Subject: Welding robot for training cells

Dear design office,

We equip colleges with welding cells and need a six-axis arc welding robot, delivered complete with its stand, wire feeder and torch. We expect to sell 1,000 a year at a mid-market price.

The arm must carry 10 kg and reach 1,420 mm from its upright axis to the wrist centre. The 10 kg may have its centre of mass 100 mm ahead of the tool flange and 80 mm off the flange's axis. The robot stands at the middle of the long side of a welding table, 1,200 by 800 mm and 800 mm high, with its upright axis 400 mm from the edge. With the flange facing down, the wire must get to every point of the top. We need 180 degrees a second on the three main axes, 280 on the wrist axes, and a repeatability of ±0.05 mm.

Torch and leads must take 350 A at 60% duty. Expect spatter, grinding dust and splashes, so IP54. The arm without its stand must stay under 180 kg, because colleges place it with a small hoist.

Some faces are fixed. Tools fit ISO 9409-1-31.5. The floor has four M12 anchors on a 260 mm square, and the arm's own foot must have the same hole pattern, so that it can also go on other stands. Our controller cabinet runs on 230 V. It has six servo drives and a 24 V supply, takes positions over one serial pair, and connects with one motor cable and one data cable.

We are machine builders with a machining shop and outside foundries. Our machining centre is accurate on work up to about half a metre; longer pieces go on a table that is good only for roughing.

Please send us your proposal.

Regards,
Head of Product, Training Equipment

**Design reasoning**

**How far the wire has to reach**

The table sets the geometry more than the reach figure does. Its far corner lies √(1,200² + 600²) = 1,342 mm from axis 1. With the flange facing down, the torch tip is 275 mm below the flange and 98 mm off its axis. The flange is 80 mm from the wrist centre, so the wrist works 355 mm above the table, 1,155 mm above the floor.

I put axis 2 150 mm ahead of axis 1 and 450 mm above the foot, with links of 610 and 660 mm. That gives 150 + 610 + 660 = 1,420 mm. Standing on the floor, this arm would need √(1,094² + 705²) = 1,302 mm from shoulder to wrist at the far corner, and it has 1,270. I could lengthen the links, but every drive would pay for it. A stand 335 mm high costs less: it brings the shoulder to 785 mm, and the same corner needs 1,155 mm. At the near edge the elbow folds to about 145 degrees, within its 163.

The stand is a welded 200 mm square tube between two plates. I turn the tube 45 degrees so that its flats face the corner bolts. The anchors then have 84 mm to the tube instead of 49.

The arm's foot is open below, and the resolver board sits only 125 mm above the joint with the stand. Bare metal faces would let splashes creep in there. So an O-ring of 230 mm bore lies in the foot's underside, between the 220 mm opening and the bolts. Its 2 mm cord sits in a groove 1.6 mm deep, which squeezes it by 0.4 mm, or 20%. The floor plate and welds all round close the stand itself.

**What the links weigh on the shoulder**

I estimate the lower arm at 20 kg, the elbow with its drives at 18, the forearm at 7, the wrist head at 2 and the feeder with hoses at 5. Stretched out level with the payload, they load axis 2 with (6 + 12.6 + 7.8 + 2.6 + 3.5 + 14.5) kg m × 9.81, about 460 N m.

The lower arm gives only 6 of those 47 kg m, so lightness buys little there and I make it of ductile iron, like base and column. Its hollow waist is 98 mm high with 12 mm walls and sees about 17 MPa at peak torque, so stiffness governs. An aluminium arm would need more than twice the second moment of area for the same stiffness. From the elbow outward each kilogram has a long lever, so elbow, forearm and wrist head are aluminium A356.

**Torque, axis by axis**

±0.05 mm at 1,270 mm from the shoulder is 0.0023 degrees, so the gears must have almost no play. Planetary gears would need pairing and preloading. I take cycloidal reducers for axes 1 to 3 and strain wave gears for the small wrist.

Axis 1 lifts no weight and works only against inertia. A motor on its centre line would block the cables, so the motor stands beside it. A 24-tooth pinion drives an 84-tooth gear on a hollow reducer: 3.5 × 32.54 = 114 to 1. The 5.7 N m motor gives 649 N m before losses, and the reducer is rated at 490.

Axis 2 needs 460 N m. The same motor through 121 to 1 gives 690; the reducer is rated at 560 and I use 540. Its brake holds 12 × 121 = 1,450 N m. Twelve M8 screws on an 86 mm circle join gear and arm: 12 × 27 kN × 0.15 × 43 mm = 2,090 N m of friction, above the 1,400 peak.

Axis 3 needs about 150 N m. A 3.2 N m motor through 99.7 to 1 gives 319, and the reducer carries 245. I mount this motor directly on the elbow. At the shoulder it would need a belt over 610 mm in the positioning path, in the hollow where I want the harness.

The wrist motors give 0.4 N m each. With the wrist bent, the payload's lever is √(180² + 80²) = 197 mm, so axes 4 and 5 need about 20 N m. Axis 4 has 31 from its motor through 78.6 to 1, and I use 22. Axis 5 has 40 through 100 to 1, and I use 25. Axis 6 needs 8 N m, has 26 through 65 to 1, and is rated at 16.

Every motor can therefore overload its reducer. The drives must limit current to these peaks: 1,225, 1,400, 612, 56, 56 and 34 N m.

**Two motors inside the forearm**

The motors of axes 5 and 6 could sit behind the elbow and drive through concentric shafts. Those would be more than 400 mm long, run at motor speed and pass the 21 mm bore of reducer 4. I would rather pass an 8 mm cable bundle through it. So both motors lie crosswise in the forearm, 98 mm long in a forearm 134 mm wide over its covers.

Both belts run on the right side to coaxial pulleys. The outer pulley turns an 8 mm shaft across the wrist to the flat gear of axis 5 in the left cheek. The inner one turns a hollow shaft, a mitre pair and the gear of axis 6. A housed gear would make the nose thicker, so I build a component set into a 66 mm nose.

At reducer 4 the stretched forearm and payload tilt the joint with about 84 N m. Its crossed roller bearing is good for 187, which is thin for emergency stops. A 55 × 72 ball bearing about 45 mm further forward shares the moment.

**Cables, hoses and wire**

The harness rises through axis 1 in a tube of 40 mm bore and twists over 290 mm, so 170 degrees comes to under 600 degrees a metre. It crosses axes 2 and 3 through swivelling conduit elbows and runs inside the lower arm. The feeder sits on the elbow, which keeps the torch cable's free length to about 670 mm. A hollow wrist would hide that cable, but the solid one leaves room for the gears. Three 35 mm² leads share the welding current and bend more easily than one thick one.

**Making and building it**

At 1,000 a year the six structural housings are sand cast, with 3 mm of stock on most machined faces. Five covers are gravity die cast. Round parts are turned, sheet brackets are laser cut and bent. The lower arm is 732 mm long, beyond the machining centre, so the long table roughs it and its two gear seats are ground.

Assembly goes upward from the base: reducer 1, column, motors, lower arm, elbow. The forearm's screws are driven through a 54 mm hole in the fork's root, which a rubber plug closes. The wrist head follows, then belts, cables and covers. Motors, reducers, belts, bearings, feeder, collision sensor and torch are bought. Oil and grease plugs are reached from outside. Three M10 threads in the column take eyebolts for lifting.

**Against the brief**

- Reach 1,420 mm: met. Whole table top: met by geometry at far corner and near edge.
- 10 kg at the stated offsets: not fully shown. Standing still, every axis is within its rated torque, but axis 4 is tightest, about 20 against 22 N m, with the wrist head's mass only estimated. The torque over a work cycle, with acceleration and friction, must be worked out before release; if axis 4 then needs more than 22 N m, it must get a stronger motor or reducer.
- Speed: met. The axes are set to 220, 210, 270, 381, 311 and 492 degrees a second, against 180 for the first three and 280 for the wrist. That takes at most 4,490 of the main motors' 5,000 rpm and 5,400 of the wrist motors' 6,000.
- Repeatability: to be tested.
- Arm mass: 160 kg estimated against 180; to be weighed.
- IP54: to be tested on the whole arm. The O-ring under the foot seals the joint with the stand; any other stand must be closed beneath the foot and machined flat under the ring.
- 350 A at 60%: to be tested. The torch is rated at 350 A, and each 35 mm² lead carries 350 × √0.6 / 3 = 90 A.
- Tool flange, anchors and foot pattern: met, with seven M5 threads and a dowel hole on a 31.5 mm circle, and four holes for M12 on a 260 mm square in both floor plate and foot.
- Cabinet connections: one power socket and one data socket with a single serial pair, as asked. Plug types, pin layout, protocol and drive currents aren't in the brief, so the buyer has to confirm them.
- Price: not costed. Castings, machining and bought parts must be priced for 1,000 a year before release.

The outside torch cable is the main trade-off. It is a wear part and must not be wound round the forearm. Programs should keep axis 4 within ±45 degrees, axis 5 between 15 and 100, and axis 6 within ±90. That suits welding from above but is far less than the bare arm can do. Learners will write these programs, and a torn cable bares live copper and sprays coolant, so the buyer's controller must enforce these limits whenever the torch is fitted. The stop buffers cushion a slow overrun only; after a full-speed hit the robot must be inspected. A broken stop would let the arm swing on, so the stops and buffers of axes 1 to 3 must be worked out and tested to hold it at full speed with 10 kg, which may cost some travel but must leave axis 3 the 145 degrees for the table's near edge. Changing belt 4 means unplugging the wrist cables.

Stops that hold the arm at full speed are still missing: I have yet to work them into the model that follows. The torch limits must be set in the buyer's cabinet. Both hold up the robot's release, as do the work-cycle torques and the pricing.

design.py (build123d, millimetres) builds the pieces and their assembly, and ends with product, the parts list, where each made piece names the folder of its shop programs. Its other words: bodies: what moves as one, the first standing still; joins: how the copies of a body hold; joints: a tree, each at 0 in the pose drawn; stops: copies that meet at the end of a range; couples: gears, screws, belts and cables; springs: their two ends; cables: drawn only; order: each copy with the way it comes from, and how far; show: about six seconds of the product at work; stands: false if it is held, hung or bolted down; mounted: what a wall, door or bench holds; yearly: how many are made in a year; spec: the ratings, loads, sizes and flows of such a product; drives: what moves each axis; tools: tool points with their payload; harnesses: wires and cables with their ends, holds and runs, cut to length; tolerances: datums, sizes and fits that matter, by piece. Part 1 of 5:

FILE: design.py
"""Six-axis arc welding robot, 10 kg at 1,420 mm, on its pedestal, with wire feeder and torch.

Each link has its own frame: x along the link, y to the robot's left, z up with the arm stretched out level.
"""

import math
from collections import namedtuple
from functools import cache

from build123d import *


UP, DOWN, LEFT, RIGHT, FRONT, REAR = (Vector(v) for v in [(0, 0, 1), (0, 0, -1), (0, 1, 0), (0, -1, 0), (1, 0, 0), (-1, 0, 0)])
STANDING = (Align.CENTER, Align.CENTER, Align.MIN)

# ---------------------------------------------------------------- axes and pose
SHOULDER_OUT, SHOULDER_UP = 150, 450
ARM_LENGTH, ELBOW_OFFSET, FOREARM_LENGTH, WRIST_LENGTH = 610, 20, 660, 80
POSE = {"A1": -10, "A2": -120, "A3": 121, "A4": 0, "A5": 89, "A6": 0}
LIMITS = {"A1": (-170, 170), "A2": (-185, 65), "A3": (-137, 163), "A4": (-185, 185), "A5": (-120, 120), "A6": (-350, 350)}
MASTERING = {"A1": 0, "A2": -90, "A3": 25, "A4": 0, "A5": 0}  # where each gauge pin finds its notch; axis 6 is zeroed on its lines
OVERRUN = 1.5  # mm between buffer and stop at a software limit

# ---------------------------------------------------------------- shop standards
PITCH = {3: 0.5, 4: 0.7, 5: 0.8, 6: 1, 8: 1.25, 10: 1.5, 12: 1.75, 25: 1.5}
CLEAR = {3: 3.4, 4: 4.5, 5: 5.5, 6: 6.6, 8: 9, 10: 11, 12: 13.5}
CAP_HEAD = {3: (5.5, 2.5), 4: (7, 3), 5: (8.5, 4), 6: (10, 5), 8: (13, 6), 10: (16, 8), 12: (18, 10)}  # ISO 4762: head, key
BUTTON_HEAD = {3: (5.7, 1.65, 2), 4: (7.6, 2.2, 2.5)}  # ISO 7380: head, height, key
NUT = {6: (10, 5.2)}  # ISO 4032: across flats, height
DRAFT, STOCK = 1.5, 3  # of the castings
PILOT_PLAY, MILLED_PLAY = 0.03, 0.06  # of motors and reducers in their H7 seats, and more in the large milled ones
SHEET, BEND_R, PLATE_T = 3, 3, 5  # brackets, and plates that carry threads
GASKET, GASKET_GAP = 1, 0.8  # free and squeezed
CORD, GROOVE_W, GROOVE_DEPTH = 2, 2.7, 1.6  # O-rings
FACE_GROOVE = {1: (1.5, 0.75), 1.5: (2, 1.15)}  # of the thin O-rings in the wrist, by cord: width, depth
RING_UNDER, PILOT_RELIEF = 3, 0.5  # an O-ring's bore is this much under its pilot; a recess is this much deeper, so that only the flange bears
E_CLIP = {2.3: (6, 0.6), 6: (12, 0.7)}  # DIN 6799, by groove: outside, thickness

# ---------------------------------------------------------------- pedestal and base
PEDESTAL_H = 335
FLOOR_PLATE, FLOOR_T, ANCHOR_PITCH = 320, 15, 260
POST, POST_WALL, POST_R = 200, 8, 16
TOP_PLATE, TOP_T, TOP_SKIM, TOP_ISLAND = 310, 19, 1, 170
FOOT, FOOT_T, FOOT_PITCH, FOOT_SEAT = 307, 24, 260, 19
DRUM_D, DRUM_BORE, BASE_H, BAND_D, BAND_H = 254, 220, 295, 258, 16
DECK_LOW, DECK_TOP, WELL_D = 226, 253, 230
BOX_BACK, BOX_Z, BOX_SIZE, BOX_WINDOW = -180, 120, (186, 166), (150, 130)
BOARD_SIZE, BOARD_T, BOARD_PITCH, BOARD_UP, BOARD_GAP = (136, 58), 1.6, (126, 48), 34, 10
POWER_SOCKET_AT, DATA_SOCKET_AT, EARTH_AT = (0, -44), (20, -7), (-52, -9)
DRAIN_TURN, DRAIN_Z, SUMP_D = 260, 238, 92

# ---------------------------------------------------------------- column
COLUMN_SEAT, DISC_D, DISC_TOP, DISC_SEAT, HUB_D, HUB_TOP = 297, 260, 333, 327, 180, 346
MOTOR1_Z, CLIP_PAD_Z, CLIP_PAD_Y = 372, 352, 62
HOOD_SIZE, HOOD_H, HOOD_PITCH, SEAL1_Z = (56, 96), 29, (43, 60), 332
EYE_Y, EYE_Z, RIB_TOP = 139, 326, 93  # lugs and rib that take the eyebolts
SHOULDER_R, SHOULDER_SEAT, SHOULDER_LEFT, SHOULDER_POCKET = 88, -15, 58, 146
OIL2_TURN = -22.5  # from the upright, of the fill and drain plugs of axis 2: between the reducer's screws and beside the front stop
STOP1_R, STOP1_Z, STOP2_R, STOP3_R, LUG_T, LUG_ROOT, STOP2_T = 150, 283, 106, 88, 16, 28, 29
BUFFER_D, ELBOW_BUFFER_D, BUFFER_H, BUFFER_STUD = 20, 16, 10, 7
LUG3_TURN = 20  # the lug of axis 3 lies so far ahead of the lower arm's middle, tucked under the elbow
STOP_GAP = LUG_T / 2 + BUFFER_H + OVERRUN

# ---------------------------------------------------------------- mastering gauges
GAUGE_REACH, GAUGE_AIR, NOTCH_DEPTH, LINE_DEPTH = 17, 1, 1.5, 0.3  # from a cartridge's seat to the other link; under the pin at rest
GAUGE1_R, GAUGE1_TURN, GAUGE2_Y, GAUGE3_Y, GAUGE4_Z, GAUGE5_AT = 122, -140, -9, -51, 30, (-12, -48)
SPRING_WIRE, SPRING_D, SPRING_FREE, SPRING_FITTED, SPRING_FLOOR = 0.4, 5, 11, 7, 2

# ---------------------------------------------------------------- lower arm
ARM_BOSS_R, ARM_WAIST, ARM_WALL, ARM_EDGE, ARM_CROWN = (66, 56), 49, 12, 9, 6
ARM_ROWS = [(-80, -119, -62), (0, -132, -64), (80, -147, -73), (160, -160, -86), (240, -171, -97), (320, -180, -106),
            (400, -184, -111), (480, -181, -112), (560, -172, -110), (640, -158, -107), (720, -142, -105)]  # x, outer y, inner y
ARM_SEAT, ARM_FLOOR, ARM_MOUTH = (-64, -109), 14, (104, 86)  # at axis 2 and at axis 3
ARM_WINDOWS, ARM_WINDOW_D = (215, 420), 44
ARM_PAD, ARM_PAD_D = Vector(ARM_WINDOWS[0], -149, 0), 36  # inside the arm, opposite the first window, for a clip and a bonding stud
ARM_RELIEF = 44  # in the middle of each reducer seat, which is ground because the arm is too long for the machining centre
DRESS_PADS, DRESS_TURNS, DRESS_LEAN = [(132, -152, 0), (486, -185, -24)], (-4, 6, 86), 18  # the second clamp leads the hose pack outward, past the conduit
ARM_REST, ARM_REST_SIZE = Vector(402, -183.4, 0), (40, 30)  # a cast-on rest for machining, faced off flush afterwards
ARM_SPARES = [(56, -141, -38), (563, -170, -40)]  # threads for more hose brackets

# ---------------------------------------------------------------- elbow
ELBOW_R, ELBOW_LEFT, ELBOW_POCKET, ELBOW_NOSE, ELBOW_TOP, ELBOW_SIDE = 69, 10, 116, 250, 96, 53
ELBOW_ROWS = [(10, 44, -58, 62, 3), (38, 49, -53, 82, 3.2), (66, 51, -47, 93, 3.5), (94, 51, -42, 97, 3.8), (122, 51, -38, 98, 3.8),
              (150, 51, -35, 98, 3.8), (178, 51, -33, 97, 3.8), (206, 51, -32, 95, 3.6), (224, 50, -31, 91, 3.2), (240, 49.5, -30, 80, 2.4)]  # x, half width, bottom, top, fullness
ELBOW_ROOM = [(42, 40, -36, 74, 3.2), (70, 42, -36, 80, 3.6), (96, 43, -34, 81, 4), (122, 43, -30, 82, 4.3), (148, 43, -27, 82, 4.5), (174, 43, -25, 82, 4.5), (200, 43, -24, 82, 4.3), (226, 42, -23, 81, 3.2)]
HATCH_AT, HATCH_SIZE, HATCH_RIM = (149, 38), (148, 104), 9
INLET_AT, INLET_D, JUNCTION_SIZE, JUNCTION_H, GLAND_D, GLAND_H = (149, 38), 24, (56, 48), 28, 25, 14
ELBOW_SPARES, ELBOW_CLAMP_AT = [(201, -50, 14), (201, -50, 60)], (146, -18, -36)  # threads for a bracket; clamp of the leads of motor 3
ELBOW_DRESS_AT, ELBOW_DRESS_LEAN = (236, -11.5, 89), 28  # seat of the hose pack's last clamp; it leans outward, which keeps the loop low
MOTOR4_X, MOTOR4_WALL, ELBOW_POST_X, ELBOW_STUD_AT = 198, -30, 100, (124, 7)
# Motor 4's bracket slides on two dowels, and a jack screw lifts it to tension the belt.
SLIDE_X, SLIDE_Z, SLIDE_T, SLIDE_RIB, SLIDE_LEG, SLIDE_TRAVEL = (171, 205), (-1, 79), 6, 12, (52, 45), 3
SLIDE_DOWELS, SLIDE_SCREWS, JACK_AT, JACK_L = [(190, 7), (190, 71)], [(180, 8), (180, 31)], (201.5, -22), 30

# ---------------------------------------------------------------- forearm and wrist
FORE_R, FORE_RIGHT, FORE_LEFT, CHEEK_LEFT, FORK_HALF, FORK_ROOT = 41, -46, 52, 65, 31.5, -70
NECK_X, NECK_D, NECK_SEAT, NECK_GAP, SPIGOT_D, SPIGOT_BORE = -348, 92, -339, 0.5, 53.5, 32
LOAD_PADS, LOAD_PITCH = [(-293, 45), (-150, 44)], 44  # x, z
CHEEK_RECESS_X, CHEEK_RECESS = -47, (10, 32, 2)
NECK_ROWS = [(-346, 45, -45, 45, 2), (-327, 45, -48, 47, 2.2), (-308, 44, -54, 52, 2.7), (-289, 43, -61, 58, 3.4), (-270, 42, -66, 63, 4.2), (-251, 42, -68, 65, 5)]  # x, half height, right, left, fullness
COVER_BACK, MOTOR_COVER_FRONT, COVER_RIM, COVER_WALL, COVER_SEAT = -250, -62, 8, 3, 5
BELT_COVER_H, MOTOR_COVER_H, HATCH_H = 22, 12, 10
PLATE_SEAT, PLATE_WALL, PLATE_SIZE, PLATE_PITCH = -40, -32, (52, 64), (34, 53)
BELT5_Y, BELT6_Y, ROOT_HOLE, POST_AT, FORE_STUD_AT = -59, -50, 54, (-231, 12), (-212, -18)
HEAD_R, HEAD_HALF, HEAD_BORE, HEAD_FLOOR, NOSE_D, NOSE_X, NOSE_WINDOW = 40, 30, 33, 20, 66, 42, 28
REDUCER5_SEAT, R5_PILOT, TRUNNION_PCD, CHEEK_BEARING_AT = 38, 55, 41, 35
CAP_RING, HEAD_RING, SPLINE_RING = (53, 1.5), (38, 1.5), (46, 1)  # O-rings: bore, cord
GREASE_WAY, FILL_WAY_R, RETURN_WAY_AT, CAP_PLUG_PCD = 4, 19.5, (13, 13), 30

# ---------------------------------------------------------------- drives
Servo = namedtuple("Servo", "side length corner flange pilot pilot_h pcd screw shaft reach sockets")
BIG_MOTOR = Servo(100, 158, 134, 12, 95, 6, 115, 8, 19, 30, (56, 32))
ELBOW_MOTOR = Servo(80, 160, 106, 9, 70, 6, 90, 6, 19, 30, (50, 26))
WRIST_MOTOR = Servo(40, 98, 54, 5, 30, 3, 46, 4, 8, 22, (30, 16))
SOCKET_RISE, SOCKET_REACH = 15, 24
POWER_PLUG, RESOLVER_PLUG = (23, 27, 55), (12, 15, 34)  # M23 and M12: thread, outside, length
# A cycloidal stage carries torque as its discs' diameter squared times their stack: 245 N m x 1.35^2 x 26 / 20 = 580 N m for reducer 2.
Cycloidal = namedtuple("Cycloidal", "flange flange_t body pcd screw carrier hold out_pcd out_count teeth pilot pilot_h discs stack sunk crank")
REDUCER2 = Cycloidal(168, 25, 133, 156, 6, 112, 96, 86, 12, 45, 144, 7, 135, 26, 4, 18)
REDUCER3 = Cycloidal(133, 20, 110, 122, 5, 92, 74, 68, 9, 37, 110, 6, 100, 20, 0, 14)
CASE_ROOM, OIL_WAY, CARRIER_FACE, MOTOR_BACK, RING_PINS = 19, 13, 49, 29, 40
PINION_TEETH, PINION_SHIFT = 15, 0.3
R1_FLANGE, R1_BODY, R1_PCD, R1_PILOT, R1_CARRIER, R1_OUT_PCD, R1_DEPTH, R1_IN_PCD, R1_IN_FACE, R1_RATIO = 222, 182, 204, 15, 151, 118, 47, 66, 19, 32.54
GEAR1_MODULE, GEAR1_TEETH, PINION1_TEETH, BACKLASH = 1.5, 84, 24, 0.06
R4_FLANGE, R4_FLANGE_T, R4_BODY, R4_PCD, R4_FACE, R4_PILOT, R4_OUT_PCD, R4_INPUT, R4_IN_PCD = 95, 8, 74, 84, 19, 37, 44, -31.5, 27.5
Wave = namedtuple("Wave", "d length pcd count output")
REDUCER5, WAVE_RATIO = Wave(70, 20, 62, 12, 50), {4: 50, 5: 100, 6: 50}
# Reducer 6 is a cup component set of size 17, built into the nose: its circular spline, then the cup's length and its boss.
REDUCER6, CUP_L, CUP_BOSS, CUP_BOSS_T, CUP_BORE, CUP_PCD = Wave(60, 6.5, 54, 12, 43), 27.9, 27.2, 3.6, 11, 19
SPLINE6_X, OUTPUT_BEARING_X, R5_OUT_PCD, TOOL_PCD = 30, 63, 25, 31.5
GENERATOR5, GENERATOR6 = (-55, -42), (30.5, 41.6)  # from and to, along their shafts
ROTOR_SHOULDER, ROTOR_KEY, PULLEY_END = 4, (3, 5.4, 6, 20), 23.3  # of the wrist motors; DIN 6885 3 x 3 x 14: width, top of the keyway, from, to
BEARING_6811, BEARING_6810, BEARING_6801, BEARING_688, CROSSED_ROLLER = (55, 72, 9), (50, 65, 7), (12, 21, 5), (8, 16, 5), (25, 41, 8)
COLLAR_SEAL, NOSE_SEAL = (58, 70, 8), (28, 35, 4)
Belt = namedtuple("Belt", "teeth small large width")
BELT4, BELT5, BELT6 = Belt(62, 28, 44, 9), Belt(140, 30, 30, 6), Belt(93, 20, 26, 6)
BELT_PITCH, BELT_LAND, BELT_BACK = 3, 0.38, 0.8  # HTD 3M
Tooth = namedtuple("Tooth", "height radius flank fillet")  # the round crown, the slant of the flanks, and their blend into the land
BELT_TOOTH, PULLEY_GROOVE = Tooth(1.17, 0.86, 12, 0.3), Tooth(1.22, 0.9, 12, 0.3)  # HTD 3M
MITRE_TEETH, MITRE_FACE, MITRE_FRONT, MITRE_BACK, MITRE_BORE, MITRE_FLAT = 24, 5, 8.5, 17.5, 12, 5.4  # module 1

MOTOR1_X = -GEAR1_MODULE * (GEAR1_TEETH + PINION1_TEETH) / 2
ELBOW_SEAT = ARM_SEAT[1] + CARRIER_FACE
FORE_SEAT = ELBOW_NOSE + R4_FACE - FOREARM_LENGTH
CUP_END, NOSE_BEARINGS_END = SPLINE6_X + CUP_L, MITRE_BACK + 2 * BEARING_6801[2]


def pulley_d(teeth):
    return teeth * BELT_PITCH / math.pi - 2 * BELT_LAND


def belt_layout(belt):
    """Pitch radii, centre distance and the slant of the runs."""
    r1, r2 = (n * BELT_PITCH / (2 * math.pi) for n in (belt.small, belt.large))
    span = belt.teeth * BELT_PITCH / 2
    for _ in range(20):
        slant = math.asin((r1 - r2) / span)
        span = (belt.teeth * BELT_PITCH - r1 * (math.pi + 2 * slant) - r2 * (math.pi - 2 * slant)) / (2 * math.cos(slant))
    return r1, r2, span, slant


MOTOR4_Z, MOTOR5_X, MOTOR6_X = ELBOW_OFFSET + belt_layout(BELT4)[2], -belt_layout(BELT5)[2], -belt_layout(BELT6)[2]

# Turned pieces: (diameter, from, to) outside and inside, the chamfer of their edges, and a larger one that points the low end.
Turned = namedtuple("Turned", "outside inside edge tip", defaults=[(), 0.3, 0])
CABLE_TUBE1 = Turned([(74, -5, 0), (45, 0, 117)], [(40, -5, 117)], 0.8)
CABLE_TUBE4 = Turned([(19, -80, 0), (SPIGOT_BORE + 0.1, 0, 12)], [(16, -80, 12)], 0.5)
CENTRE_GEAR = Turned([(GEAR1_MODULE * (GEAR1_TEETH + 2), 0, 12)], [(54, 0, 12)], 0.5)
PINION1 = Turned([(31, 6, 43), (GEAR1_MODULE * (PINION1_TEETH + 2), 43, 57)], [(19, 6, 30), (6.6, 30, 38), (11, 38, 57)], 0.5)
PINION2 = Turned([(31, 6, 33), (12.5, 33, 50), (PINION_TEETH + 2 + 2 * PINION_SHIFT, 50, 64)], [(19, 6, 30), (6.6, 30, 64)], 0.5)
KEYWAY = (6, 12.3, 6, 27)  # DIN 6885 in a bore of 19: width, top, from, to
KEYWAY_RELIEF = (25.6, KEYWAY[3], PINION1.inside[0][2])  # the undercut in which the slotting tool runs out
PULLEY4 = Turned([(pulley_d(BELT4.large), -8, 2)], [(21, -8, 0), (34, 0, 2)])
PULLEY5 = Turned([(pulley_d(BELT5.large), 55, 62.5)], [(10, 55, 62.5)])
PULLEY5_KEYWAY = (3, 6.4, 55, 62.5)  # DIN 6885 in a bore of 10
# Each ball bearing is tight on its inner ring (k5 or m5) and a push fit outside (H6); only the one in the pulley shaft, whose rings both turn, is tight on both.
PULLEY_BEARING_AT, PULLEY6_END = 47.5, 54.5
PULLEY_BEARING_END = PULLEY_BEARING_AT + BEARING_688[2]
PULLEY6 = Turned([(MITRE_BORE - 0.03, 10, MITRE_BACK - 0.5), (12.005, MITRE_BACK - 0.5, 44), (14.5, 44, 45), (19, 45, 46.5), (pulley_d(BELT6.large), 46.5, PULLEY6_END)],
                 [(8.6, 10, 46.3), (13, 46.3, PULLEY_BEARING_AT), (15.985, PULLEY_BEARING_AT, PULLEY6_END)])  # the bearing's seat is 16 N6
RingGroove = namedtuple("RingGroove", "d depth")
PULLEY6_GROOVE = RingGroove(16.6, 1.1)  # for the snap ring SB 16 that holds this bearing, and with it the cross shaft and generator
SHAFT5_SEATS = [(8.005, -26.5, -21.5), (8.005, PULLEY_BEARING_AT, PULLEY_BEARING_END)]  # for the bearings beside the generator and beside the pulley
SHAFT5 = Turned([(5.98, GENERATOR5[0] + 0.2, GENERATOR5[1]), (7.97, GENERATOR5[1], SHAFT5_SEATS[0][1]), SHAFT5_SEATS[0], (7.97, SHAFT5_SEATS[0][2], SHAFT5_SEATS[1][1]), SHAFT5_SEATS[1],
                 (10, PULLEY_BEARING_END, 54), (12, 54, 55), (9.98, 55, 62.2)], (), 0.2)  # the closed snap ring passes over the collar
SHAFT5_GROOVES = [(6, z, z + 0.8) for z in (SHAFT5_SEATS[1][1] - 0.8, SHAFT5_SEATS[0][2])]  # for an E-clip at each bearing
SHAFT6 = Turned([(MITRE_BORE - 0.03, 10, MITRE_BACK - 0.5), (12.01, MITRE_BACK - 0.5, NOSE_BEARINGS_END), (14.5, NOSE_BEARINGS_END, GENERATOR6[0]), (7.98, GENERATOR6[0], GENERATOR6[1] - 0.2)])
TRUNNION = Turned([(HEAD_BORE - 0.02, MITRE_BACK, 30), (50.01, 30, 42), (54, 42, 44)], [(21.005, MITRE_BACK, MITRE_BACK + 5), (19, MITRE_BACK + 5, 39), (21.005, 39, 44)], 0.4)
TRUNNION_RING_Z = 26
COLLAR_END = NECK_X - FORE_SEAT + R4_FACE - NECK_GAP
COLLAR = Turned([(R4_FLANGE, R4_FLANGE_T, COLLAR_END)], [(R4_BODY, R4_FLANGE_T, 20), (62, 20, 41), (COLLAR_SEAL[1], 41, 52), (72.01, 52, COLLAR_END)], 0.6)
SLEEVE_SPAN = (37.5, COLLAR_END - BEARING_6811[2])
SEAL_SLEEVE = Turned([(COLLAR_SEAL[0], *SLEEVE_SPAN)], [(54, *SLEEVE_SPAN)], 0.3, 1)  # the hard track of the collar's seal, wider than the spigot with its notch
WRIST_CAP = Turned([(47, -1, 0), (69.8, 0, 3.5), (54, 3.5, 7)], [(14, -1, 2), (0, 2, 7)], 0.6)
FLANGE_T = WRIST_LENGTH - OUTPUT_BEARING_X - CROSSED_ROLLER[2]
NOSE_BACK, NOSE_SEAM, CAP_LIP = SPLINE6_X + REDUCER6.length, OUTPUT_BEARING_X - 1.5, WRIST_LENGTH - FLANGE_T - 0.04  # the lip nips the split outer ring
# A shim behind each ring of the flange bearing is chosen to suit: the outer for a nip of 0.02 to 0.04, the inner to bring the seal race flush with the flange's end, or up to 0.01 proud.
SHIM_T, INNER_SHIM, OUTER_SHIM = 0.2, (25.1, 28), (37, 47)
SHIM_X = OUTPUT_BEARING_X - SHIM_T
NOSE_HOUSING = Turned([(REDUCER6.d - PILOT_PLAY, NOSE_BACK, NOSE_SEAM), (47.98, NOSE_SEAM, SHIM_X)],
                      [(48.2, NOSE_BACK, NOSE_BACK + FACE_GROOVE[1][1]), (44.5, NOSE_BACK + FACE_GROOVE[1][1], SHIM_X - NOSE_SEAL[2]), (NOSE_SEAL[1], SHIM_X - NOSE_SEAL[2], SHIM_X)])
BEARING_CAP = Turned([(REDUCER6.d, NOSE_SEAM, 69), (47.5, 69, 72.7)], [(48, NOSE_SEAM, OUTPUT_BEARING_X + 0.2), (41.005, OUTPUT_BEARING_X + 0.2, CAP_LIP), (37, CAP_LIP, 72.7)])
SEAL_RACE = Turned([(NOSE_SEAL[0], CUP_END, SHIM_X)], [(24.98, CUP_END, SHIM_X)], 0.3, 0.5)
CUP_WASHER = Turned([(27, CUP_END - CUP_BOSS_T - 2, CUP_END - CUP_BOSS_T)], [(CUP_BORE, CUP_END - CUP_BOSS_T - 2, CUP_END - CUP_BOSS_T)])
FLANGE_END = CUP_END - WRIST_LENGTH
TOOL_FLANGE = Turned([(CUP_BORE - 0.02, FLANGE_END - 2.5, FLANGE_END), (25.005, FLANGE_END, -FLANGE_T), (29, -FLANGE_T, -7), (39.98, -7, 0)], [(0, FLANGE_END - 2.5, -6), (20, -6, 0)], 0.5)  # ISO 9409-1-31.5-7-M5
INSULATOR = Turned([(58, -6, 12)], [(40, -6, 0), (12, 0, 12)], 0.6)
FEEDER_PAD = Turned([(18, 0, 6)], [(6.6, 0, 6)], 0.5)
GAUGE = Turned([(8, -7, -2), (6.2, -2, 0), (11, 0, 12)], [(3, -7, 12)], 0.5)
GAUGE_PIN = Turned([(2.96, GAUGE_AIR - GAUGE_REACH + 0.2, 9), (5.8, 9, 11)], (), 0.2, 1.28)  # a cone of 90 degrees, blunted by 0.2
GAUGE_GROOVE = (2.3, -7.6, -6.9)  # for an E-clip

# ---------------------------------------------------------------- welding equipment
FEEDER_AT, FEEDER_TURN, FEEDER_SIZE, FEEDER_FEET = (92, 7, 141), 18, (148, 184, 130), (188, 88)
WIRE_Y, WIRE_Z, DOOR_Y, LID_Y = -30, 68, -68, 78
INLET_L, BOOT_R, BOOT_BEND = 30, 70, 50  # the wire inlet and its bend guard
SADDLE_WIDTH, SADDLE_WEB, SADDLE_END, SADDLE_HOLES = 106, (-12, 58), 104, (23, -16, 40)
TERMINAL_AT, TERMINAL_SIZE = (12, -23), (14, 36, 56)  # y and z of the welding current's socket; its box hangs through a notch in the bracket
SENSOR_D, SENSOR_FROM, SENSOR_TO, SENSOR_PCD, HOLDER_PITCH = 56, 12, 50, 48, 24
KNUCKLE_OUT, KNUCKLE_DOWN, KNUCKLE_R, HOLDER_T, TORCH_OUT, TORCH_D, CLAMP_D = 84, 74, 17, 14, 135, 34, 46
NECK_BEND, NECK_BEND_AT, NECK_BEND_R, NOZZLE_FROM, NOZZLE_L = 22.5, 165, 100, 22, 56
TORCH_KEY, TORCH_KEY_L = 4, 10
TORCH_TAIL, CUFF_END = -4, 10  # the cuff that holds the torch cable's sleeve turns on the torch's tail
SENSOR_LEAD_Z, TORCH_BLOCK = 26, 28  # the block on the torch in which the sensor's lead plugs
BUNDLE_D, CONDUIT_D, CLIP_T, CLIP_TAB, MAIN_LOOM_D, ARM_LOOM_D, WRIST_LOOM_D = 36, 21, 1.8, 8, 14, 11, 8
TORCH_CABLE_D, CABLE_SOCKET, BOOT_LIFT = 25.6, 30, 8  # the cable reaches so far into torch and plug, whose boot points upward by so many degrees
CONDUIT_BORE = 15
SLOT_SIZE = 21  # of the square split grommets
MOTOR_CABLE_D, THIN_CABLE_D, TWIN_CLAMP, TWIN_PITCH = 8, 3, (28, 12, 12), 16  # jacketed motor cables; resolver cables and bonding wires
SWIVEL_D, SWIVEL_L, SWIVEL_RISE, SWIVEL_Z, SWIVEL_PITCH = 26, 10, 16, 44, 25  # conduit holders on axes 2 and 3
SPOUT_R, SPOUT_BEND, SPOUT_L, SPOUT_TURNS = 24, 65, 10, (245, 45)  # the elbow on each swivel ring, and which way round the axis it points

# Angle brackets: width, foot, leg, corner radius; holes in the foot (x, y), and for bolts (x, z, thread) in the leg.
Angle = namedtuple("Angle", "width foot leg corner feet bolts")
ARM_BRACKET = Angle(36, 44, SWIVEL_Z + 9, 9, [(-7, 37.5), (7, 37.5)], [(side * SWIVEL_PITCH / 2, SWIVEL_Z, 4) for side in (-1, 1)])
BASE_BRACKET = Angle(44, 31, 190, 6, [(-10, 22), (10, 22)], [(MAIN_LOOM_D / 2 + CLIP_TAB, 180, 5)])


# ================================================================ ways of modelling
def facing(way, at=(0, 0, 0)):
    """The plane at a point whose normal is way."""
    way = Vector(way).normalized()
    across = LEFT if abs(way.X) > 0.99 else FRONT
    return Plane(at, across - way * across.dot(way), way)


def ring(at, way, pcd, count, start=0):
    turns = [math.radians(start + 360 * k / count) for k in range(count)]
    return [facing(way, at).from_local_coords((pcd / 2 * math.cos(t), pcd / 2 * math.sin(t))) for t in turns]


def corners(at, way, width, height):
    return [facing(way, at).from_local_coords((i * width / 2, j * height / 2)) for i, j in [(1, 1), (-1, 1), (-1, -1), (1, -1)]]


def shifted(points, by):
    return [Vector(p) + by for p in points]


def point(frame, *at):
    return (frame * Pos(*at)).position


def heading(frame, way):
    return (point(frame, way) - frame.position).normalized()


def polar(r, degrees, across=0):
    t = math.radians(degrees)
    return r * math.cos(t) - across * math.sin(t), r * math.sin(t) + across * math.cos(t)


def outline(points, radius=0):
    with BuildSketch() as sketch:
        turning = sum(a[0] * b[1] - a[1] * b[0] for a, b in zip(points, [*points[1:], points[0]]))
        Polygon(*(points if turning > 0 else points[::-1]), align=None)
        if radius:
            fillet(sketch.vertices(), radius)
    return sketch.sketch


def panel(width, height, radius, at=(0, 0)):
    with BuildSketch() as sketch:
        with Locations(at):
            RectangleRounded(width, height, radius)
    return sketch.sketch


def revolved(profile, plane=Plane.XY):
    """A solid of revolution about the plane's normal, from (radius, height) points."""
    with BuildPart() as part:
        revolve(Plane.XZ * outline(profile), Axis.Z)
    return plane * part.part


def rod(d, low, high, plane=Plane.XY):
    return Solid.make_cylinder(d / 2, high - low, plane.offset(low))


def boss(d, height, way, at):
    """A small cast cone whose top lies at a point."""
    return revolved([(0, -height), (d / 2 + height / 5, -height), (d / 2, -1), (d / 2 - 1, 0), (0, 0)], facing(way, at))


def drafted(sketch, plane, above, below, draft=DRAFT):
    """An outline on the parting plane, drawn to both sides with draft."""
    with BuildPart() as part:
        for amount in (above, -below):
            if amount:
                extrude(plane * sketch if amount > 0 else Plane(plane.origin, plane.x_dir, -plane.z_dir) * sketch.mirror(Plane.XZ), abs(amount), taper=draft)
    return part.part


def section(x, half, low, high, fullness):
    """A full-bodied oval across x, from low to high in the parting plane z = 0, leaning in from it on both sides."""
    middle, reach, lean = (low + high) / 2, (high - low) / 2, half * math.tan(math.radians(2 * DRAFT))
    halves = []
    for side in (1, -1):
        points = []
        for k in range(17):
            c, s = math.cos(k * math.pi / 16), abs(math.sin(k * math.pi / 16)) * (0 < k < 16)
            size = (abs(c) ** fullness + s**fullness) ** (-1 / fullness)
            points.append(Vector(x, middle + (reach - lean * s * size) * c * size, side * half * s * size))
        ends = [Vector(0, -lean, way * side * half) * (math.pi / 16) for way in (1, -1)]
        halves.append(Edge.make_spline(points, ends, parameters=list(range(17)), scale=False))
    return Wire(halves)


def blend(rows, parting=Plane.XY):
    return Solid.make_loft([parting * section(*row) for row in rows])


def contour(steps, edge, side, tip=0):
    """(radius, height) along the outside (side 1) or the bore (side -1) of a turned piece, its outer corners chamfered."""
    points = []
    for k, (d, low, high) in enumerate(steps):
        for z, inward, other in ((low, 1, k - 1), (high, -1, k + 1)):
            rise = side * (d - steps[other][0]) / 2 if 0 <= other < len(steps) else 4 * edge
            c = min(edge, rise / 2) if d and rise > 0.1 else 0
            c = tip if tip and other < 0 else c
            points += [(d / 2 - side * c, z), (d / 2, z + inward * c)][::inward] if c else [(d / 2, z)]
    return points


def turned(shape):
    inside = shape.inside or [(0, shape.outside[0][1], shape.outside[-1][2])]
    return revolved(contour(shape.outside, shape.edge, 1, shape.tip) + contour(inside, shape.edge, -1)[::-1])


# Machined features. at: the mouths; above: how far the blank stands over them; cored: the opening that the blank already has.
# A seat with a lead-in, or a fine one, is finished to size.
Side = namedtuple("Side", "way features")
Pad = namedtuple("Pad", "at width height above radius", defaults=[10])
Spigot = namedtuple("Spigot", "at d outer above lead", defaults=[0])
Seat = namedtuple("Seat", "at d depth cored above lead fine", defaults=[0, 0, 0, False])
LeadIn = namedtuple("LeadIn", "at d lead")
Groove = namedtuple("Groove", "at d width depth")
Notch = namedtuple("Notch", "at turn length depth above", defaults=[NOTCH_DEPTH, 0.1])
Drilled = namedtuple("Drilled", "at d depth above", defaults=[0])
Reamed = namedtuple("Reamed", "at d depth above beyond", defaults=[0, 1])
Tapped = namedtuple("Tapped", "at d depth above pitch", defaults=[0, 0])
DRILL_POINT = math.tan(math.radians(20))


def pilot_hole(feature):
    """Diameter and depth of the hole that is drilled for a feature."""
    if isinstance(feature, Tapped):
        pitch = feature.pitch or PITCH[feature.d]
        return round(feature.d - pitch + 0.01, 1), feature.depth + 2 * pitch
    return (feature.d - 0.2, feature.depth + feature.beyond) if isinstance(feature, Reamed) else (feature.d, feature.depth)


def vee(length, depth, above):
    """A groove of 90 degrees along x, with the ends that a pointed cutter leaves."""
    half = depth + above
    with BuildPart() as groove:
        extrude(Plane.YZ * outline([(0, -depth), (half, above), (-half, above)]), length / 2, both=True)
        add([revolved([(0, -depth), (half, above), (0, above)], Plane((x, 0, 0), LEFT, UP)) for x in (-length / 2, length / 2)])
    return groove.part


def cutter(f):
    """What a feature takes away, with its mouth at the origin."""
    if isinstance(f, Pad):
        return Solid.extrude(panel(f.width, f.height, f.radius).face(), UP * f.above)
    if isinstance(f, Notch):
        return Rot(0, 0, f.turn) * vee(f.length, f.depth, f.above)
    r = f.d / 2
    if isinstance(f, LeadIn):
        return revolved([(0, -f.lead - 1), (r - 1, -f.lead - 1), (r + f.lead, 0), (0, 0)])
    if isinstance(f, Groove):
        return revolved([(r + side * f.width / 2, z) for side, z in [(-1, 0), (-1, -f.depth), (1, -f.depth), (1, 0)]])
    if isinstance(f, Spigot):
        tip = [(r - f.lead, f.above), (r, f.above - f.lead)] if f.lead else [(r, f.above)]
        return revolved([(r, 0), (f.outer / 2, 0), (f.outer / 2, f.above), *tip])
    if isinstance(f, Seat):
        mouth = [(r, -f.lead), (r + f.lead, 0)] if f.lead else [(r, f.above)]
        return revolved([(0, -f.depth), (r, -f.depth), *mouth, (0, mouth[-1][1])])
    d, depth = pilot_hole(f)
    step = [(d / 2, -f.depth), (r, -f.depth)][depth == f.depth:] if d < f.d else []
    return revolved([(0, -depth - d / 2 * DRILL_POINT), (d / 2, -depth), *step, (r, f.above), (0, f.above)])


def machine(*sides):
    """Cuts the features of these sides into the part that is being built."""
    for side in sides:
        for feature in side.features:
            tool = cutter(feature)
            add([facing(side.way, at) * tool for at in feature.at], mode=Mode.SUBTRACT, clean=False)


def ring_groove(bore, plane):
    middle = (bore + CORD) / 2
    return revolved([(middle + i * GROOVE_W / 2, z) for i, z in [(-1, 0), (-1, -GROOVE_DEPTH), (1, -GROOVE_DEPTH), (1, 0)]], plane)


def face_groove(at, bore, cord):
    return Groove([at], bore + cord, *FACE_GROOVE[cord])


def neck(d, low, high, outer):
    """What a groove takes from a shaft."""
    return revolved([(d / 2, low), (outer / 2 + 1, low), (outer / 2 + 1, high), (d / 2, high)])


def pilot_groove(pilot, z):
    return neck(pilot - RING_UNDER, z - GROOVE_W / 2, z + GROOVE_W / 2, pilot)


def oil_port(at, way, depth, passage=5):
    """A DIN 906 M10 x 1 plug and its passage to the gears."""
    return Side(Vector(way), [Tapped([at], 10, 10, 3, 1), Drilled([at], passage, depth)])


def grease_port(way, depth):
    """A DIN 906 M8 x 1 plug in the wrist head, and its passage."""
    return Side(way, [Tapped([way * HEAD_R], 8, 10, 1, 1), Drilled([way * HEAD_R], GREASE_WAY, depth)])


def gauge_seat(at, way, above, cored=0):
    """The spot face and the through thread of a gauge cartridge."""
    return Side(way, [Seat([Vector(at)], 20 if cored else 13, 0, cored, above), Tapped([Vector(at)], 8, 18)])


# ================================================================ pedestal
FOOT_BOLTS = corners((0, 0, 0), UP, FOOT_PITCH, FOOT_PITCH)
FOOT_DOWELS = [Vector(138, y, 0) for y in (-100, 100)]
ANCHORS = corners((0, 0, 0), UP, ANCHOR_PITCH, ANCHOR_PITCH)
TOP_PLATE_GRIP = Side(UP, [Drilled(ring(UP * TOP_SKIM, UP, 146, 8), CLEAR[8], TOP_T + 2)])  # for the fixture
TOP_PLATE_FACE = Side(UP, [Spigot([(0, 0, 0)], TOP_ISLAND, 430, TOP_SKIM)])
TOP_PLATE_HOLES = Side(UP, [Tapped(FOOT_BOLTS, 12, TOP_T + 4), Reamed(FOOT_DOWELS, 10, TOP_T + 1)])


def make_floor_plate():
    with BuildPart() as plate:
        with BuildSketch():
            RectangleRounded(FLOOR_PLATE, FLOOR_PLATE, 25)
            with Locations(*ANCHORS):
                Circle(7.5, mode=Mode.SUBTRACT)
        extrude(amount=FLOOR_T)
    return plate.part


def make_pedestal_tube():
    with BuildPart() as tube:
        with BuildSketch():
            RectangleRounded(POST, POST, POST_R)
            RectangleRounded(POST - 2 * POST_WALL, POST - 2 * POST_WALL, POST_R - POST_WALL, mode=Mode.SUBTRACT)
        extrude(amount=PEDESTAL_H - FLOOR_T - TOP_T)
    return tube.part


def top_plate_outline():
    with BuildSketch() as plate:
        RectangleRounded(TOP_PLATE, TOP_PLATE, 25)
        Circle(60, mode=Mode.SUBTRACT)  # vents the tube
    return plate.face()


def make_top_plate():
    with BuildPart() as plate:
        extrude(Pos(0, 0, TOP_SKIM) * top_plate_outline(), -TOP_T - TOP_SKIM)
        machine(TOP_PLATE_GRIP, TOP_PLATE_FACE, TOP_PLATE_HOLES)
    return plate.part


# ================================================================ base
CARRIER1_BOLTS = ring((0, 0, DECK_LOW), UP, R1_OUT_PCD, 9)
TUBE1_SCREWS = ring((0, 0, DECK_LOW), UP, 60, 3)
BASE_BRACKET_AT = Plane((69, 0, DECK_LOW), LEFT, DOWN).location
BASE_BRACKET_SCREWS = [point(BASE_BRACKET_AT, x, y, 0) for x, y in BASE_BRACKET.feet]
BASE_STUD = Vector(-66, 58, DECK_LOW)
BOX_FACE = Plane((BOX_BACK, 0, BOX_Z), RIGHT, REAR)
BOX_SCREWS = [(x, y) for x in (-82, 0, 82) for y in (-73, 73)]
BASE_UNDERSIDE = Side(DOWN, [
    Pad([(0, 0, 0)], FOOT + 5, FOOT + 5, STOCK + 0.5),
    Seat([(0, 0, DECK_LOW)], 208, 0, 38, STOCK + 1),
    Tapped(TUBE1_SCREWS + BASE_BRACKET_SCREWS + [BASE_STUD], 5, 13),
    Reamed(FOOT_DOWELS, 10, FOOT_T),
    Seat([(0, 0, DECK_LOW)], 45 + 2 * GROOVE_W, GROOVE_DEPTH, 38),
    Groove([(0, 0, 0)], 230 + CORD, GROOVE_W, GROOVE_DEPTH),  # for the O-ring that seals the foot on its stand
    LeadIn(FOOT_DOWELS, 10, 2),
])
BASE_TOP = Side(UP, [
    Seat([(0, 0, BASE_H)], 310, 0, WELL_D - 4, 5),
    Seat([(0, 0, DECK_TOP)], 196, 0, 38, STOCK + 1),
    Seat([(0, 0, DECK_TOP)], R1_CARRIER + MILLED_PLAY, 3, 38, lead=0.5),
    Seat([(0, 0, DECK_TOP - 3)], SUMP_D, 2, 38),
    Seat([(0, 0, DECK_TOP - 5)], 45.1, 23, 38, lead=0.5),
    Notch([(*polar(GAUGE1_R, GAUGE1_TURN), BASE_H)], GAUGE1_TURN, 6),
])
BASE_HOLES = Side(UP, [Drilled(shifted(FOOT_BOLTS, UP * FOOT_T), CLEAR[12], FOOT_T + 9), Drilled(shifted(CARRIER1_BOLTS, UP * 30), CLEAR[10], 34)])
BASE_SPOTS = Side(UP, [Seat(shifted(FOOT_BOLTS, UP * FOOT_SEAT), 30, 0, 0, 6)])
BASE_BACK = Side(REAR, [Pad([BOX_FACE.origin], BOX_SIZE[0] + 14, BOX_SIZE[1] + 14, 6), Tapped([BOX_FACE.from_local_coords(p) for p in BOX_SCREWS], 5, 12)])
BASE_DRAIN = oil_port((*polar(DRUM_D / 2, DRAIN_TURN), DRAIN_Z), (*polar(1, DRAIN_TURN), 0), (DRUM_D - SUMP_D) / 2 + 6, 9)
BASE_SUMP = Side(UP, [Drilled([(*polar(SUMP_D / 2 - 5.5, DRAIN_TURN), DECK_TOP - 5)], 10, DECK_TOP - DRAIN_Z)])
BASE_EARTH = Side(FRONT, [Tapped([(DRUM_D / 2 + 3, 0, 38)], 5, 10, 1)])


def foot_slab(low, high):
    """The square foot, drawn to both sides from the parting plane."""
    half = FOOT / 2
    plan = outline([(half, 0), (half - 3, half), (3 - half, half), (-half, 0), (3 - half, -half), (half - 3, -half)]).face()
    plan = plan.fillet_2d(24, [v for v in plan.vertices() if abs(v.Y) > 1])
    return drafted(outline([(-170, -45), (170, -45), (170, FOOT_T), (-170, FOOT_T)]), Plane.XZ, 160, 160) & Solid.extrude(Pos(0, 0, low) * plan, UP * (high - low))


@cache
def base_casting():
    with BuildPart() as base:
        with BuildSketch(Plane.XZ) as drum:
            Polygon((0, 8), (DRUM_D / 2 + 14, 8), (DRUM_D / 2 + 14, FOOT_SEAT), (DRUM_D / 2, FOOT_T + 2), (DRUM_D / 2, BASE_H - BAND_H - 2), (BAND_D / 2, BASE_H - BAND_H),
                    (BAND_D / 2, BASE_H + 1), (0, BASE_H + 1), align=None)
            fillet([v for v in drum.vertices() if v.Y == FOOT_T + 2], 6)
        revolve(axis=Axis.Z)
        add(foot_slab(-STOCK, FOOT_T + 1))
        box = panel(130, BOX_SIZE[1] + 4, 3, (BOX_BACK + 61, BOX_Z))
        add(drafted(box, Plane.XZ, BOX_SIZE[0] / 2, BOX_SIZE[0] / 2))
        flank = [(-120, 5), *(polar(STOP1_R + r, LIMITS["A1"][1], STOP_GAP) for r in (-11, 16))]
        wedge = Solid.extrude(outline([*flank, *((x, -y) for x, y in flank[::-1])]).face(), UP * BASE_H)
        add(wedge & drafted(panel(44, 34, 4, (-STOP1_R + 7, STOP1_Z - 6)), Plane.XZ, 12, 12))  # stop of axis 1, square to the buffers
        add(drafted(outline([(-120, 268), (-STOP1_R - 17, 268), (-STOP1_R - 17, 254), (-120, 214)], 3), Plane.XZ, LUG_ROOT / 2, LUG_ROOT / 2))  # its buttress
        add(revolved([(0, 120), (9, 120), (7, DRUM_D / 2 + 3), (0, DRUM_D / 2 + 3)], facing(FRONT, (0, 0, 38))))  # earth boss
    return base.part


@cache
def base_room():
    with BuildPart() as room:
        with BuildSketch(Plane.XZ) as bore:
            low, high = DECK_LOW - STOCK, DECK_TOP + STOCK
            Polygon((0, -12), (DRUM_BORE / 2, -12), (DRUM_BORE / 2, low), (19, low), (19, high), (WELL_D / 2, high), (WELL_D / 2, BASE_H + 12), (0, BASE_H + 12), align=None)
            fillet([v for v in bore.vertices() if v.X > 50 and low <= v.Y <= high], 5)
        revolve(axis=Axis.Z)
        extrude(BOX_FACE.offset(5) * panel(*BOX_WINDOW, 10), -120)
    return room.part


def make_base():
    with BuildPart() as base:
        add(base_casting())
        add(base_room(), mode=Mode.SUBTRACT)
        machine(BASE_HOLES, BASE_UNDERSIDE, BASE_TOP, BASE_SPOTS, BASE_BACK, BASE_DRAIN, BASE_SUMP, BASE_EARTH)
    return base.part


# ================================================================ column
SHOULDER = Vector(SHOULDER_OUT, SHOULDER_SEAT, SHOULDER_UP)
MOTOR1_FACE = Vector(MOTOR1_X, 0, MOTOR1_Z)
COLUMN_BOLTS = [p for p in ring((0, 0, DISC_SEAT), UP, R1_PCD, 18, 10) if abs(p.Y) > 70]
COLUMN_CLIP = Vector(CONDUIT_D / 2 + CLIP_TAB, -CLIP_PAD_Y, CLIP_PAD_Z)
HOOD_SCREWS = corners(UP * CLIP_PAD_Z, UP, *HOOD_PITCH)
COLUMN_STUD = Vector(28, 64, HUB_TOP - 1)
EYES = [Vector(0, EYE_Y, EYE_Z), Vector(0, -EYE_Y, EYE_Z), Vector(SHOULDER_OUT, 32, SHOULDER_UP + RIB_TOP - 3)]  # three M10 eyebolts round the folded arm's centre of mass, taken out after lifting
TRACK2 = Vector(SHOULDER_OUT, GAUGE2_Y, SHOULDER_UP + STOP2_R - GAUGE_REACH)


def motor_threads(at, way, motor):
    return Tapped(ring(at, way, motor.pcd, 4, 45), motor.screw, 15)


def reducer_seat(at, size, motor):
    """The motor's bore is cut from this side too, in line with the reducer's."""
    return [Seat([at], size.flange + 12, 0, size.hold - 4, STOCK + 1),
            Seat([at], size.pilot + MILLED_PLAY, size.pilot_h + PILOT_RELIEF, size.hold - 4, lead=1),
            Seat([at + LEFT * size.pilot_h], size.hold + 4, CASE_ROOM - size.pilot_h, motor.pilot - 2 * STOCK),
            Seat([at + LEFT * CASE_ROOM], motor.pilot, 14, motor.pilot - 2 * STOCK, fine=True),
            Tapped(ring(at, RIGHT, size.pcd, 16, 11.25), size.screw, 12)]


def motor_face(at, d, motor):
    return [Seat([at], d, 0, motor.pilot, STOCK + 1), LeadIn([at], motor.pilot, 1), motor_threads(at, LEFT, motor)]


COLUMN_UNDERSIDE = Side(DOWN, [
    Seat([(0, 0, COLUMN_SEAT)], DISC_D + 3, 0, 170, 8),
    Seat([(0, 0, COLUMN_SEAT)], R1_BODY + MILLED_PLAY, R1_PILOT + PILOT_RELIEF, 130, lead=1),
    Seat([(0, 0, COLUMN_SEAT + R1_PILOT)], 140, SEAL1_Z - COLUMN_SEAT - R1_PILOT, 32),
    Seat([(0, 0, SEAL1_Z)], 62, 8, 32, lead=0.8),
    Seat([(0, 0, SEAL1_Z + 8)], 48, 5, 32),
])
COLUMN_TOP = Side(UP, [
    Pad([MOTOR1_FACE], 116, 116, 6),
    Pad([(2.5, -10, CLIP_PAD_Z)], HOOD_SIZE[0] + 6, 146, 5),
    Seat([(0, 0, CLIP_PAD_Z)], 38, 8, 32, lead=3),  # narrower than the fixed tube, so that the harness lies only on what turns with it
    Seat([MOTOR1_FACE], BIG_MOTOR.pilot, BIG_MOTOR.pilot_h + PILOT_RELIEF, lead=1), Seat([MOTOR1_FACE + DOWN * BIG_MOTOR.pilot_h], 44, 52), motor_threads(MOTOR1_FACE, UP, BIG_MOTOR),
    Seat(EYES[:2], 28, 0, 1, 8), Pad(EYES[2:], 32, 28, 3, 7), Pad([TRACK2], 40, 26, 5, 7), Notch([TRACK2], 90, 6), Seat([COLUMN_STUD], 20, 0, 0, 4),
])
COLUMN_THREADS = Side(UP, [Tapped([COLUMN_CLIP, COLUMN_STUD], 5, 8.5), Tapped(HOOD_SCREWS, 4, 8), Tapped(EYES, 10, 30)])
COLUMN_HOLES = Side(UP, [Drilled(COLUMN_BOLTS, CLEAR[8], 39, 7)])
COLUMN_SPOTS = Side(UP, [Seat(COLUMN_BOLTS, 20, 0, 0, 8)])

COLUMN_RIGHT = Side(RIGHT, reducer_seat(SHOULDER, REDUCER2, BIG_MOTOR))
COLUMN_LEFT = Side(LEFT, motor_face(SHOULDER + LEFT * MOTOR_BACK, SHOULDER_POCKET - 8, BIG_MOTOR))
COLUMN_LUG = Side(LEFT, [Tapped([(STOP1_R, LUG_T / 2, STOP1_Z)], 6, LUG_T + 2)])
COLUMN_LUG_ENDS = [Side(way, [Drilled([way * (EYE_Y + 13) + UP * (EYE_Z - 10)], 5, 4)]) for way in (LEFT, RIGHT)]
COLUMN_OIL = [*(oil_port(SHOULDER + LEFT * OIL_WAY + way * SHOULDER_R, way, 42) for way in (UP.rotate(Axis.Y, OIL2_TURN), DOWN.rotate(Axis.Y, OIL2_TURN))),
              oil_port((-25, 61, HUB_TOP), UP, 18), oil_port((*polar(DISC_D / 2, 120), 320), (*polar(1, 120), 0), 64, 6.5)]
COLUMN_GAUGE = gauge_seat((*polar(GAUGE1_R, GAUGE1_TURN), BASE_H + GAUGE_REACH), UP, DISC_TOP - BASE_H - GAUGE_REACH, 1)


def stop_block(centre, radius, limit, side, thickness):
    """The outline of a stop that the buffer meets just past a limit; side: which way round from the lug it lies."""
    spots = [polar(radius + r, limit, side * (STOP_GAP + t)) for r, t in [(-14, 0), (13, 0), (6, thickness), (-18, thickness)]]
    return [(centre[0] + x, centre[1] + z) for x, z in spots]


@cache
def column_casting():
    centre = (SHOULDER_OUT, SHOULDER_UP)
    with BuildPart() as housing:
        with BuildSketch(mode=Mode.PRIVATE) as side:
            with Locations(centre):
                Circle(SHOULDER_R)
            Polygon((38, 315), (122, 315), (124, 342), (185, 385), (80, 470), (64, 440), align=None)
            fillet([v for v in side.vertices() if v.Y > 330], 14)
        add(drafted(side.sketch, Plane.XZ, STOCK - SHOULDER_SEAT, SHOULDER_LEFT))
        fillet([e for e in housing.edges().group_by(Axis.Y)[-1] if e.center().Z > 320], 7)
    with BuildPart() as column:
        for d, low, high, edge in ((DISC_D, COLUMN_SEAT - 7, DISC_TOP, 9), (HUB_D, DISC_SEAT - 5, HUB_TOP + 2, 12)):
            slab = drafted(outline([(-150, low), (150, low), (150, high), (-150, high)]), Plane.XZ, 135, 135)
            add(slab & revolved([(0, low - 1), (d / 2, low - 1), (d / 2, high + 1 - edge), (d / 2 - edge, high + 1), (0, high + 1)]))
        add(housing.part)
        pad = drafted(outline([(MOTOR1_X + i * 52, z) for i, z in [(-1, 318), (1, 318), (1, MOTOR1_Z + 4), (-1, MOTOR1_Z + 4)]]), Plane.XZ, 52, 52)
        add(pad & rod(138, 300, 400, Plane((MOTOR1_X, 0, 0))))
        add(drafted(panel(HOOD_SIZE[0] + 12, 34, 2, (-3, CLIP_PAD_Z - 13)), Plane.XZ, CLIP_PAD_Y + 11, HOOD_SIZE[1] / 2 + 3))
        lug = [(120, 300), (134, 300), (134, STOP1_Z - 12), (STOP1_R + 12, STOP1_Z - 12), (STOP1_R + 12, 304), (136, 326), (120, 326)]
        add(drafted(outline(lug, 4), Plane.XZ, LUG_T / 2, LUG_T / 2))  # buffer lug of axis 1
        add(drafted(outline([(120, 298), (STOP1_R + 8, 298), (STOP1_R + 8, 304), (134, 324), (120, 324)], 3), Plane.XZ, LUG_ROOT / 2, LUG_ROOT / 2))  # its root
        add(drafted(panel(30, 30, 6, (0, EYE_Z - 10)), Plane.XZ, EYE_Y + 13, EYE_Y + 13, 1))  # lifting lugs
        add(drafted(panel(20, 14, 3, (SHOULDER_OUT, SHOULDER_UP + RIB_TOP - 7)), Plane.XZ, STOCK - SHOULDER_SEAT - 1, SHOULDER_LEFT - 8))  # rib
        add([boss(10, 12, LEFT, Vector(SHOULDER_OUT, SHOULDER_LEFT + 3, SHOULDER_UP) + FRONT.rotate(Axis.Y, turn) * (SHOULDER_R - 9)) for turn in (-40, 40)])
        for limit, way in ((-LIMITS["A2"][1], -1), (-LIMITS["A2"][0], 1)):
            block = stop_block(centre, STOP2_R, limit, way, STOP2_T)
            root = stop_block(centre, STOP2_R - 18, limit + way * 2, way, STOP2_T - 4)
            add(drafted(outline(block, 4), Plane.XZ, 48, 20))
            add(drafted(outline(root, 4), Plane.XZ, 13, 18))
        with BuildSketch(Plane.YZ.offset(76)) as gusset:
            with BuildLine():
                Polyline((50, 362), (50, 325), (92, 325), (92, 332))
                RadiusArc((92, 332), (50, 362), 48)
            make_face()
        add(extrude(amount=24, mode=Mode.PRIVATE) & drafted(panel(20, 80, 5, (88, 345)), Plane.XZ, 0, 88))
    return column.part


def reducer_room(at, size, motor, pocket, mouth):
    """The cored room for a cycloidal reducer and the motor behind it."""
    floor, r, bore = MOTOR_BACK + STOCK, pocket / 2, motor.pilot / 2 - STOCK
    return revolved([(0, -28), (size.hold / 2 - 2, -28), (size.hold / 2 - 1, 16), (bore, 16), (bore, floor), (r - 1, floor), (r + 2, floor + 3),
                     (r, mouth), (0, mouth)], facing(LEFT, at))


@cache
def column_rooms():
    gears = revolved([(0, 280), (87, 280), (87, 309), (67, 309), (67, 329), (16, 329), (16, 385), (0, 385)])
    return gears, reducer_room(SHOULDER, REDUCER2, BIG_MOTOR, SHOULDER_POCKET, 98)


def make_column():
    with BuildPart() as column:
        add(column_casting())
        add(column_rooms(), mode=Mode.SUBTRACT)
        machine(COLUMN_HOLES, COLUMN_UNDERSIDE, COLUMN_TOP, COLUMN_SPOTS, COLUMN_RIGHT, COLUMN_LEFT, COLUMN_THREADS, COLUMN_LUG, *COLUMN_LUG_ENDS, *COLUMN_OIL, COLUMN_GAUGE)
    return column.part


# ================================================================ lower arm
ARM_ENDS = [Vector(0, ARM_SEAT[0], 0), Vector(ARM_LENGTH, ARM_SEAT[1], 0)]
ARM_BOLTS = [ring(at, RIGHT, size.out_pcd, size.out_count, start) for at, size, start in zip(ARM_ENDS, (REDUCER2, REDUCER3), (15, 0))]
ARM_BRACKETS_AT = [facing(RIGHT, at + RIGHT * ARM_FLOOR).location * Rot(0, 0, turn) * Pos(0, -SWIVEL_RISE - SHEET, 0) for at, turn in zip(ARM_ENDS, (180, 0))]
ARM_BRACKET_SCREWS = [point(place, x, y, 0) for place in ARM_BRACKETS_AT for x, y in ARM_BRACKET.feet]
ARM_CLIP, ARM_STUD = shifted([(-9, 0, 6), (10, 0, 7)], ARM_PAD)
ARM_LUGS, LUG_HALVES = [Pos(STOP2_R, -36, 0), Pos(ARM_LENGTH, 0, 0) * Rot(0, -LUG3_TURN, 0) * Pos(-STOP3_R, -80, 0)], (13, 10)
TRACK3 = Vector(ARM_LUGS[1].position.X, GAUGE3_Y - GAUGE_REACH, ARM_LUGS[1].position.Z)
ARM_INSIDE = [Side(LEFT, [Seat([at + LEFT * 3], 2 * r + 2, 0, 0, 7), Seat([at + LEFT * 3], size.carrier, 3, lead=0.5), Seat([at], ARM_RELIEF, 0.5, 1, 0.5), *gauge])
              for at, r, size, gauge in zip(ARM_ENDS, ARM_BOSS_R, (REDUCER2, REDUCER3),
                                            ([Pad([(STOP2_R + 8, GAUGE2_Y - 8, 0)], 16, 32, 18, 6)], [Pad([TRACK3], 28, 28, 2, 6), Notch([TRACK3], -LUG3_TURN, 6)]))]
ARM_OUTSIDE = [Side(RIGHT, [Seat([at + RIGHT * ARM_FLOOR], d - 2, 0, 0, STOCK + 1), *pad]) for at, d, pad in zip(ARM_ENDS, ARM_MOUTH, ([Seat(DRESS_PADS[:1], 22, 0, 1, 7)], []))]
ARM_REST_FACE = Side(RIGHT, [Pad([ARM_REST], 2 * ARM_REST_SIZE[0], 2 * ARM_REST_SIZE[1], 7)])
ARM_DRESS = Side(RIGHT.rotate(Axis.X, 2).rotate(Axis.Z, -DRESS_LEAN), [Tapped(DRESS_PADS[1:], 8, 10)])
ARM_HOLES = [Side(LEFT, [Drilled(bolts, CLEAR[8], ARM_FLOOR + STOCK + 1)]) for bolts in ARM_BOLTS]
ARM_THREADS = Side(RIGHT, [Tapped(ARM_BRACKET_SCREWS, 5, 8.5), Tapped(DRESS_PADS[:1], 8, 13), Tapped(ARM_SPARES, 6, 7, 3)])
ARM_PAD_FACE, ARM_PAD_THREADS = Side(LEFT, [Seat([ARM_PAD], ARM_PAD_D + 3, 0, 0, STOCK + 1)]), Side(LEFT, [Tapped([ARM_CLIP, ARM_STUD], 5, 8.5)])
ARM_LUG_THREADS = [Side(heading(lug, UP), [Tapped([point(lug, UP * LUG_T / 2)], 6, LUG_T + 2)]) for lug in ARM_LUGS]
ARM_GAUGE = Side(FRONT, [Tapped([Vector(STOP2_R, GAUGE2_Y, 0)], 8, 16)])


def arm_beam(inset, edge):
    """The bowed beam with its two round ends; with an inset, the room in it."""
    big, small, waist = ARM_BOSS_R[0] - inset, ARM_BOSS_R[1] - inset, ARM_WAIST - inset
    with BuildPart() as beam:
        for x, outer, inner in ARM_ROWS:
            a, b = outer + inset, inner - inset
            with BuildSketch(Plane.YZ.offset(x)):
                with BuildLine():
                    first = ThreePointArc((a + ARM_CROWN, -70), (a, 0), (a + ARM_CROWN, 70))
                    second = ThreePointArc((b - ARM_CROWN, 70), (b, 0), (b - ARM_CROWN, -70))
                    Line(first @ 1, second @ 0)
                    Line(second @ 1, first @ 0)
                make_face()
        loft()
        with BuildSketch(Plane.XZ):
            with BuildLine():
                low, high = CenterArc((0, 0), big, 85, 190), CenterArc((ARM_LENGTH, 0), small, -93, 186)
                Spline(low @ 1, (360, -waist), high @ 0, tangents=[low % 1, high % 0])
                Spline(high @ 1, (360, waist), low @ 0, tangents=[high % 1, low % 0])
            make_face()
        extrude(amount=200, mode=Mode.INTERSECT)
        fillet([e for e in beam.edges() if e.length > 90], edge)
    return beam.part


@cache
def arm_casting():
    with BuildPart() as arm:
        add(arm_beam(0, ARM_EDGE))
        for at, r in zip(ARM_ENDS, ARM_BOSS_R):
            add(revolved([(0, -26), (r - 2, -26), (r - 2, 3 + STOCK), (0, 3 + STOCK)], facing(LEFT, at)))
        for lug, half in zip(ARM_LUGS, LUG_HALVES):
            for w, tip, corner, thickness, draft in ((half, 13, half - 2, LUG_T, 3), (half + 4, -15, 5, LUG_ROOT, 8)):
                add(lug * drafted(outline([(-w, tip), (-w - 2, -54), (w + 2, -54), (w, tip)], corner), Plane.XY, thickness / 2, thickness / 2, draft))
        add(drafted(panel(14.5, 36, 4, (STOP2_R - 5.5, GAUGE2_Y - 9)), Plane.XY, LUG_T / 2 - 0.5, LUG_T / 2 - 0.5, 3))  # nose for the gauge of axis 2
        add(boss(9, 12, UP, (62, -86, 64)))
        x, y, z = DRESS_PADS[1]
        add(split(drafted(panel(26, 18, 3, (x - 1, y)), Plane.XY, 0, 10 - z), facing(ARM_DRESS.way, (x, y, z)), Keep.BOTTOM, Mode.PRIVATE))  # wedge under the second hose clamp
    return arm.part
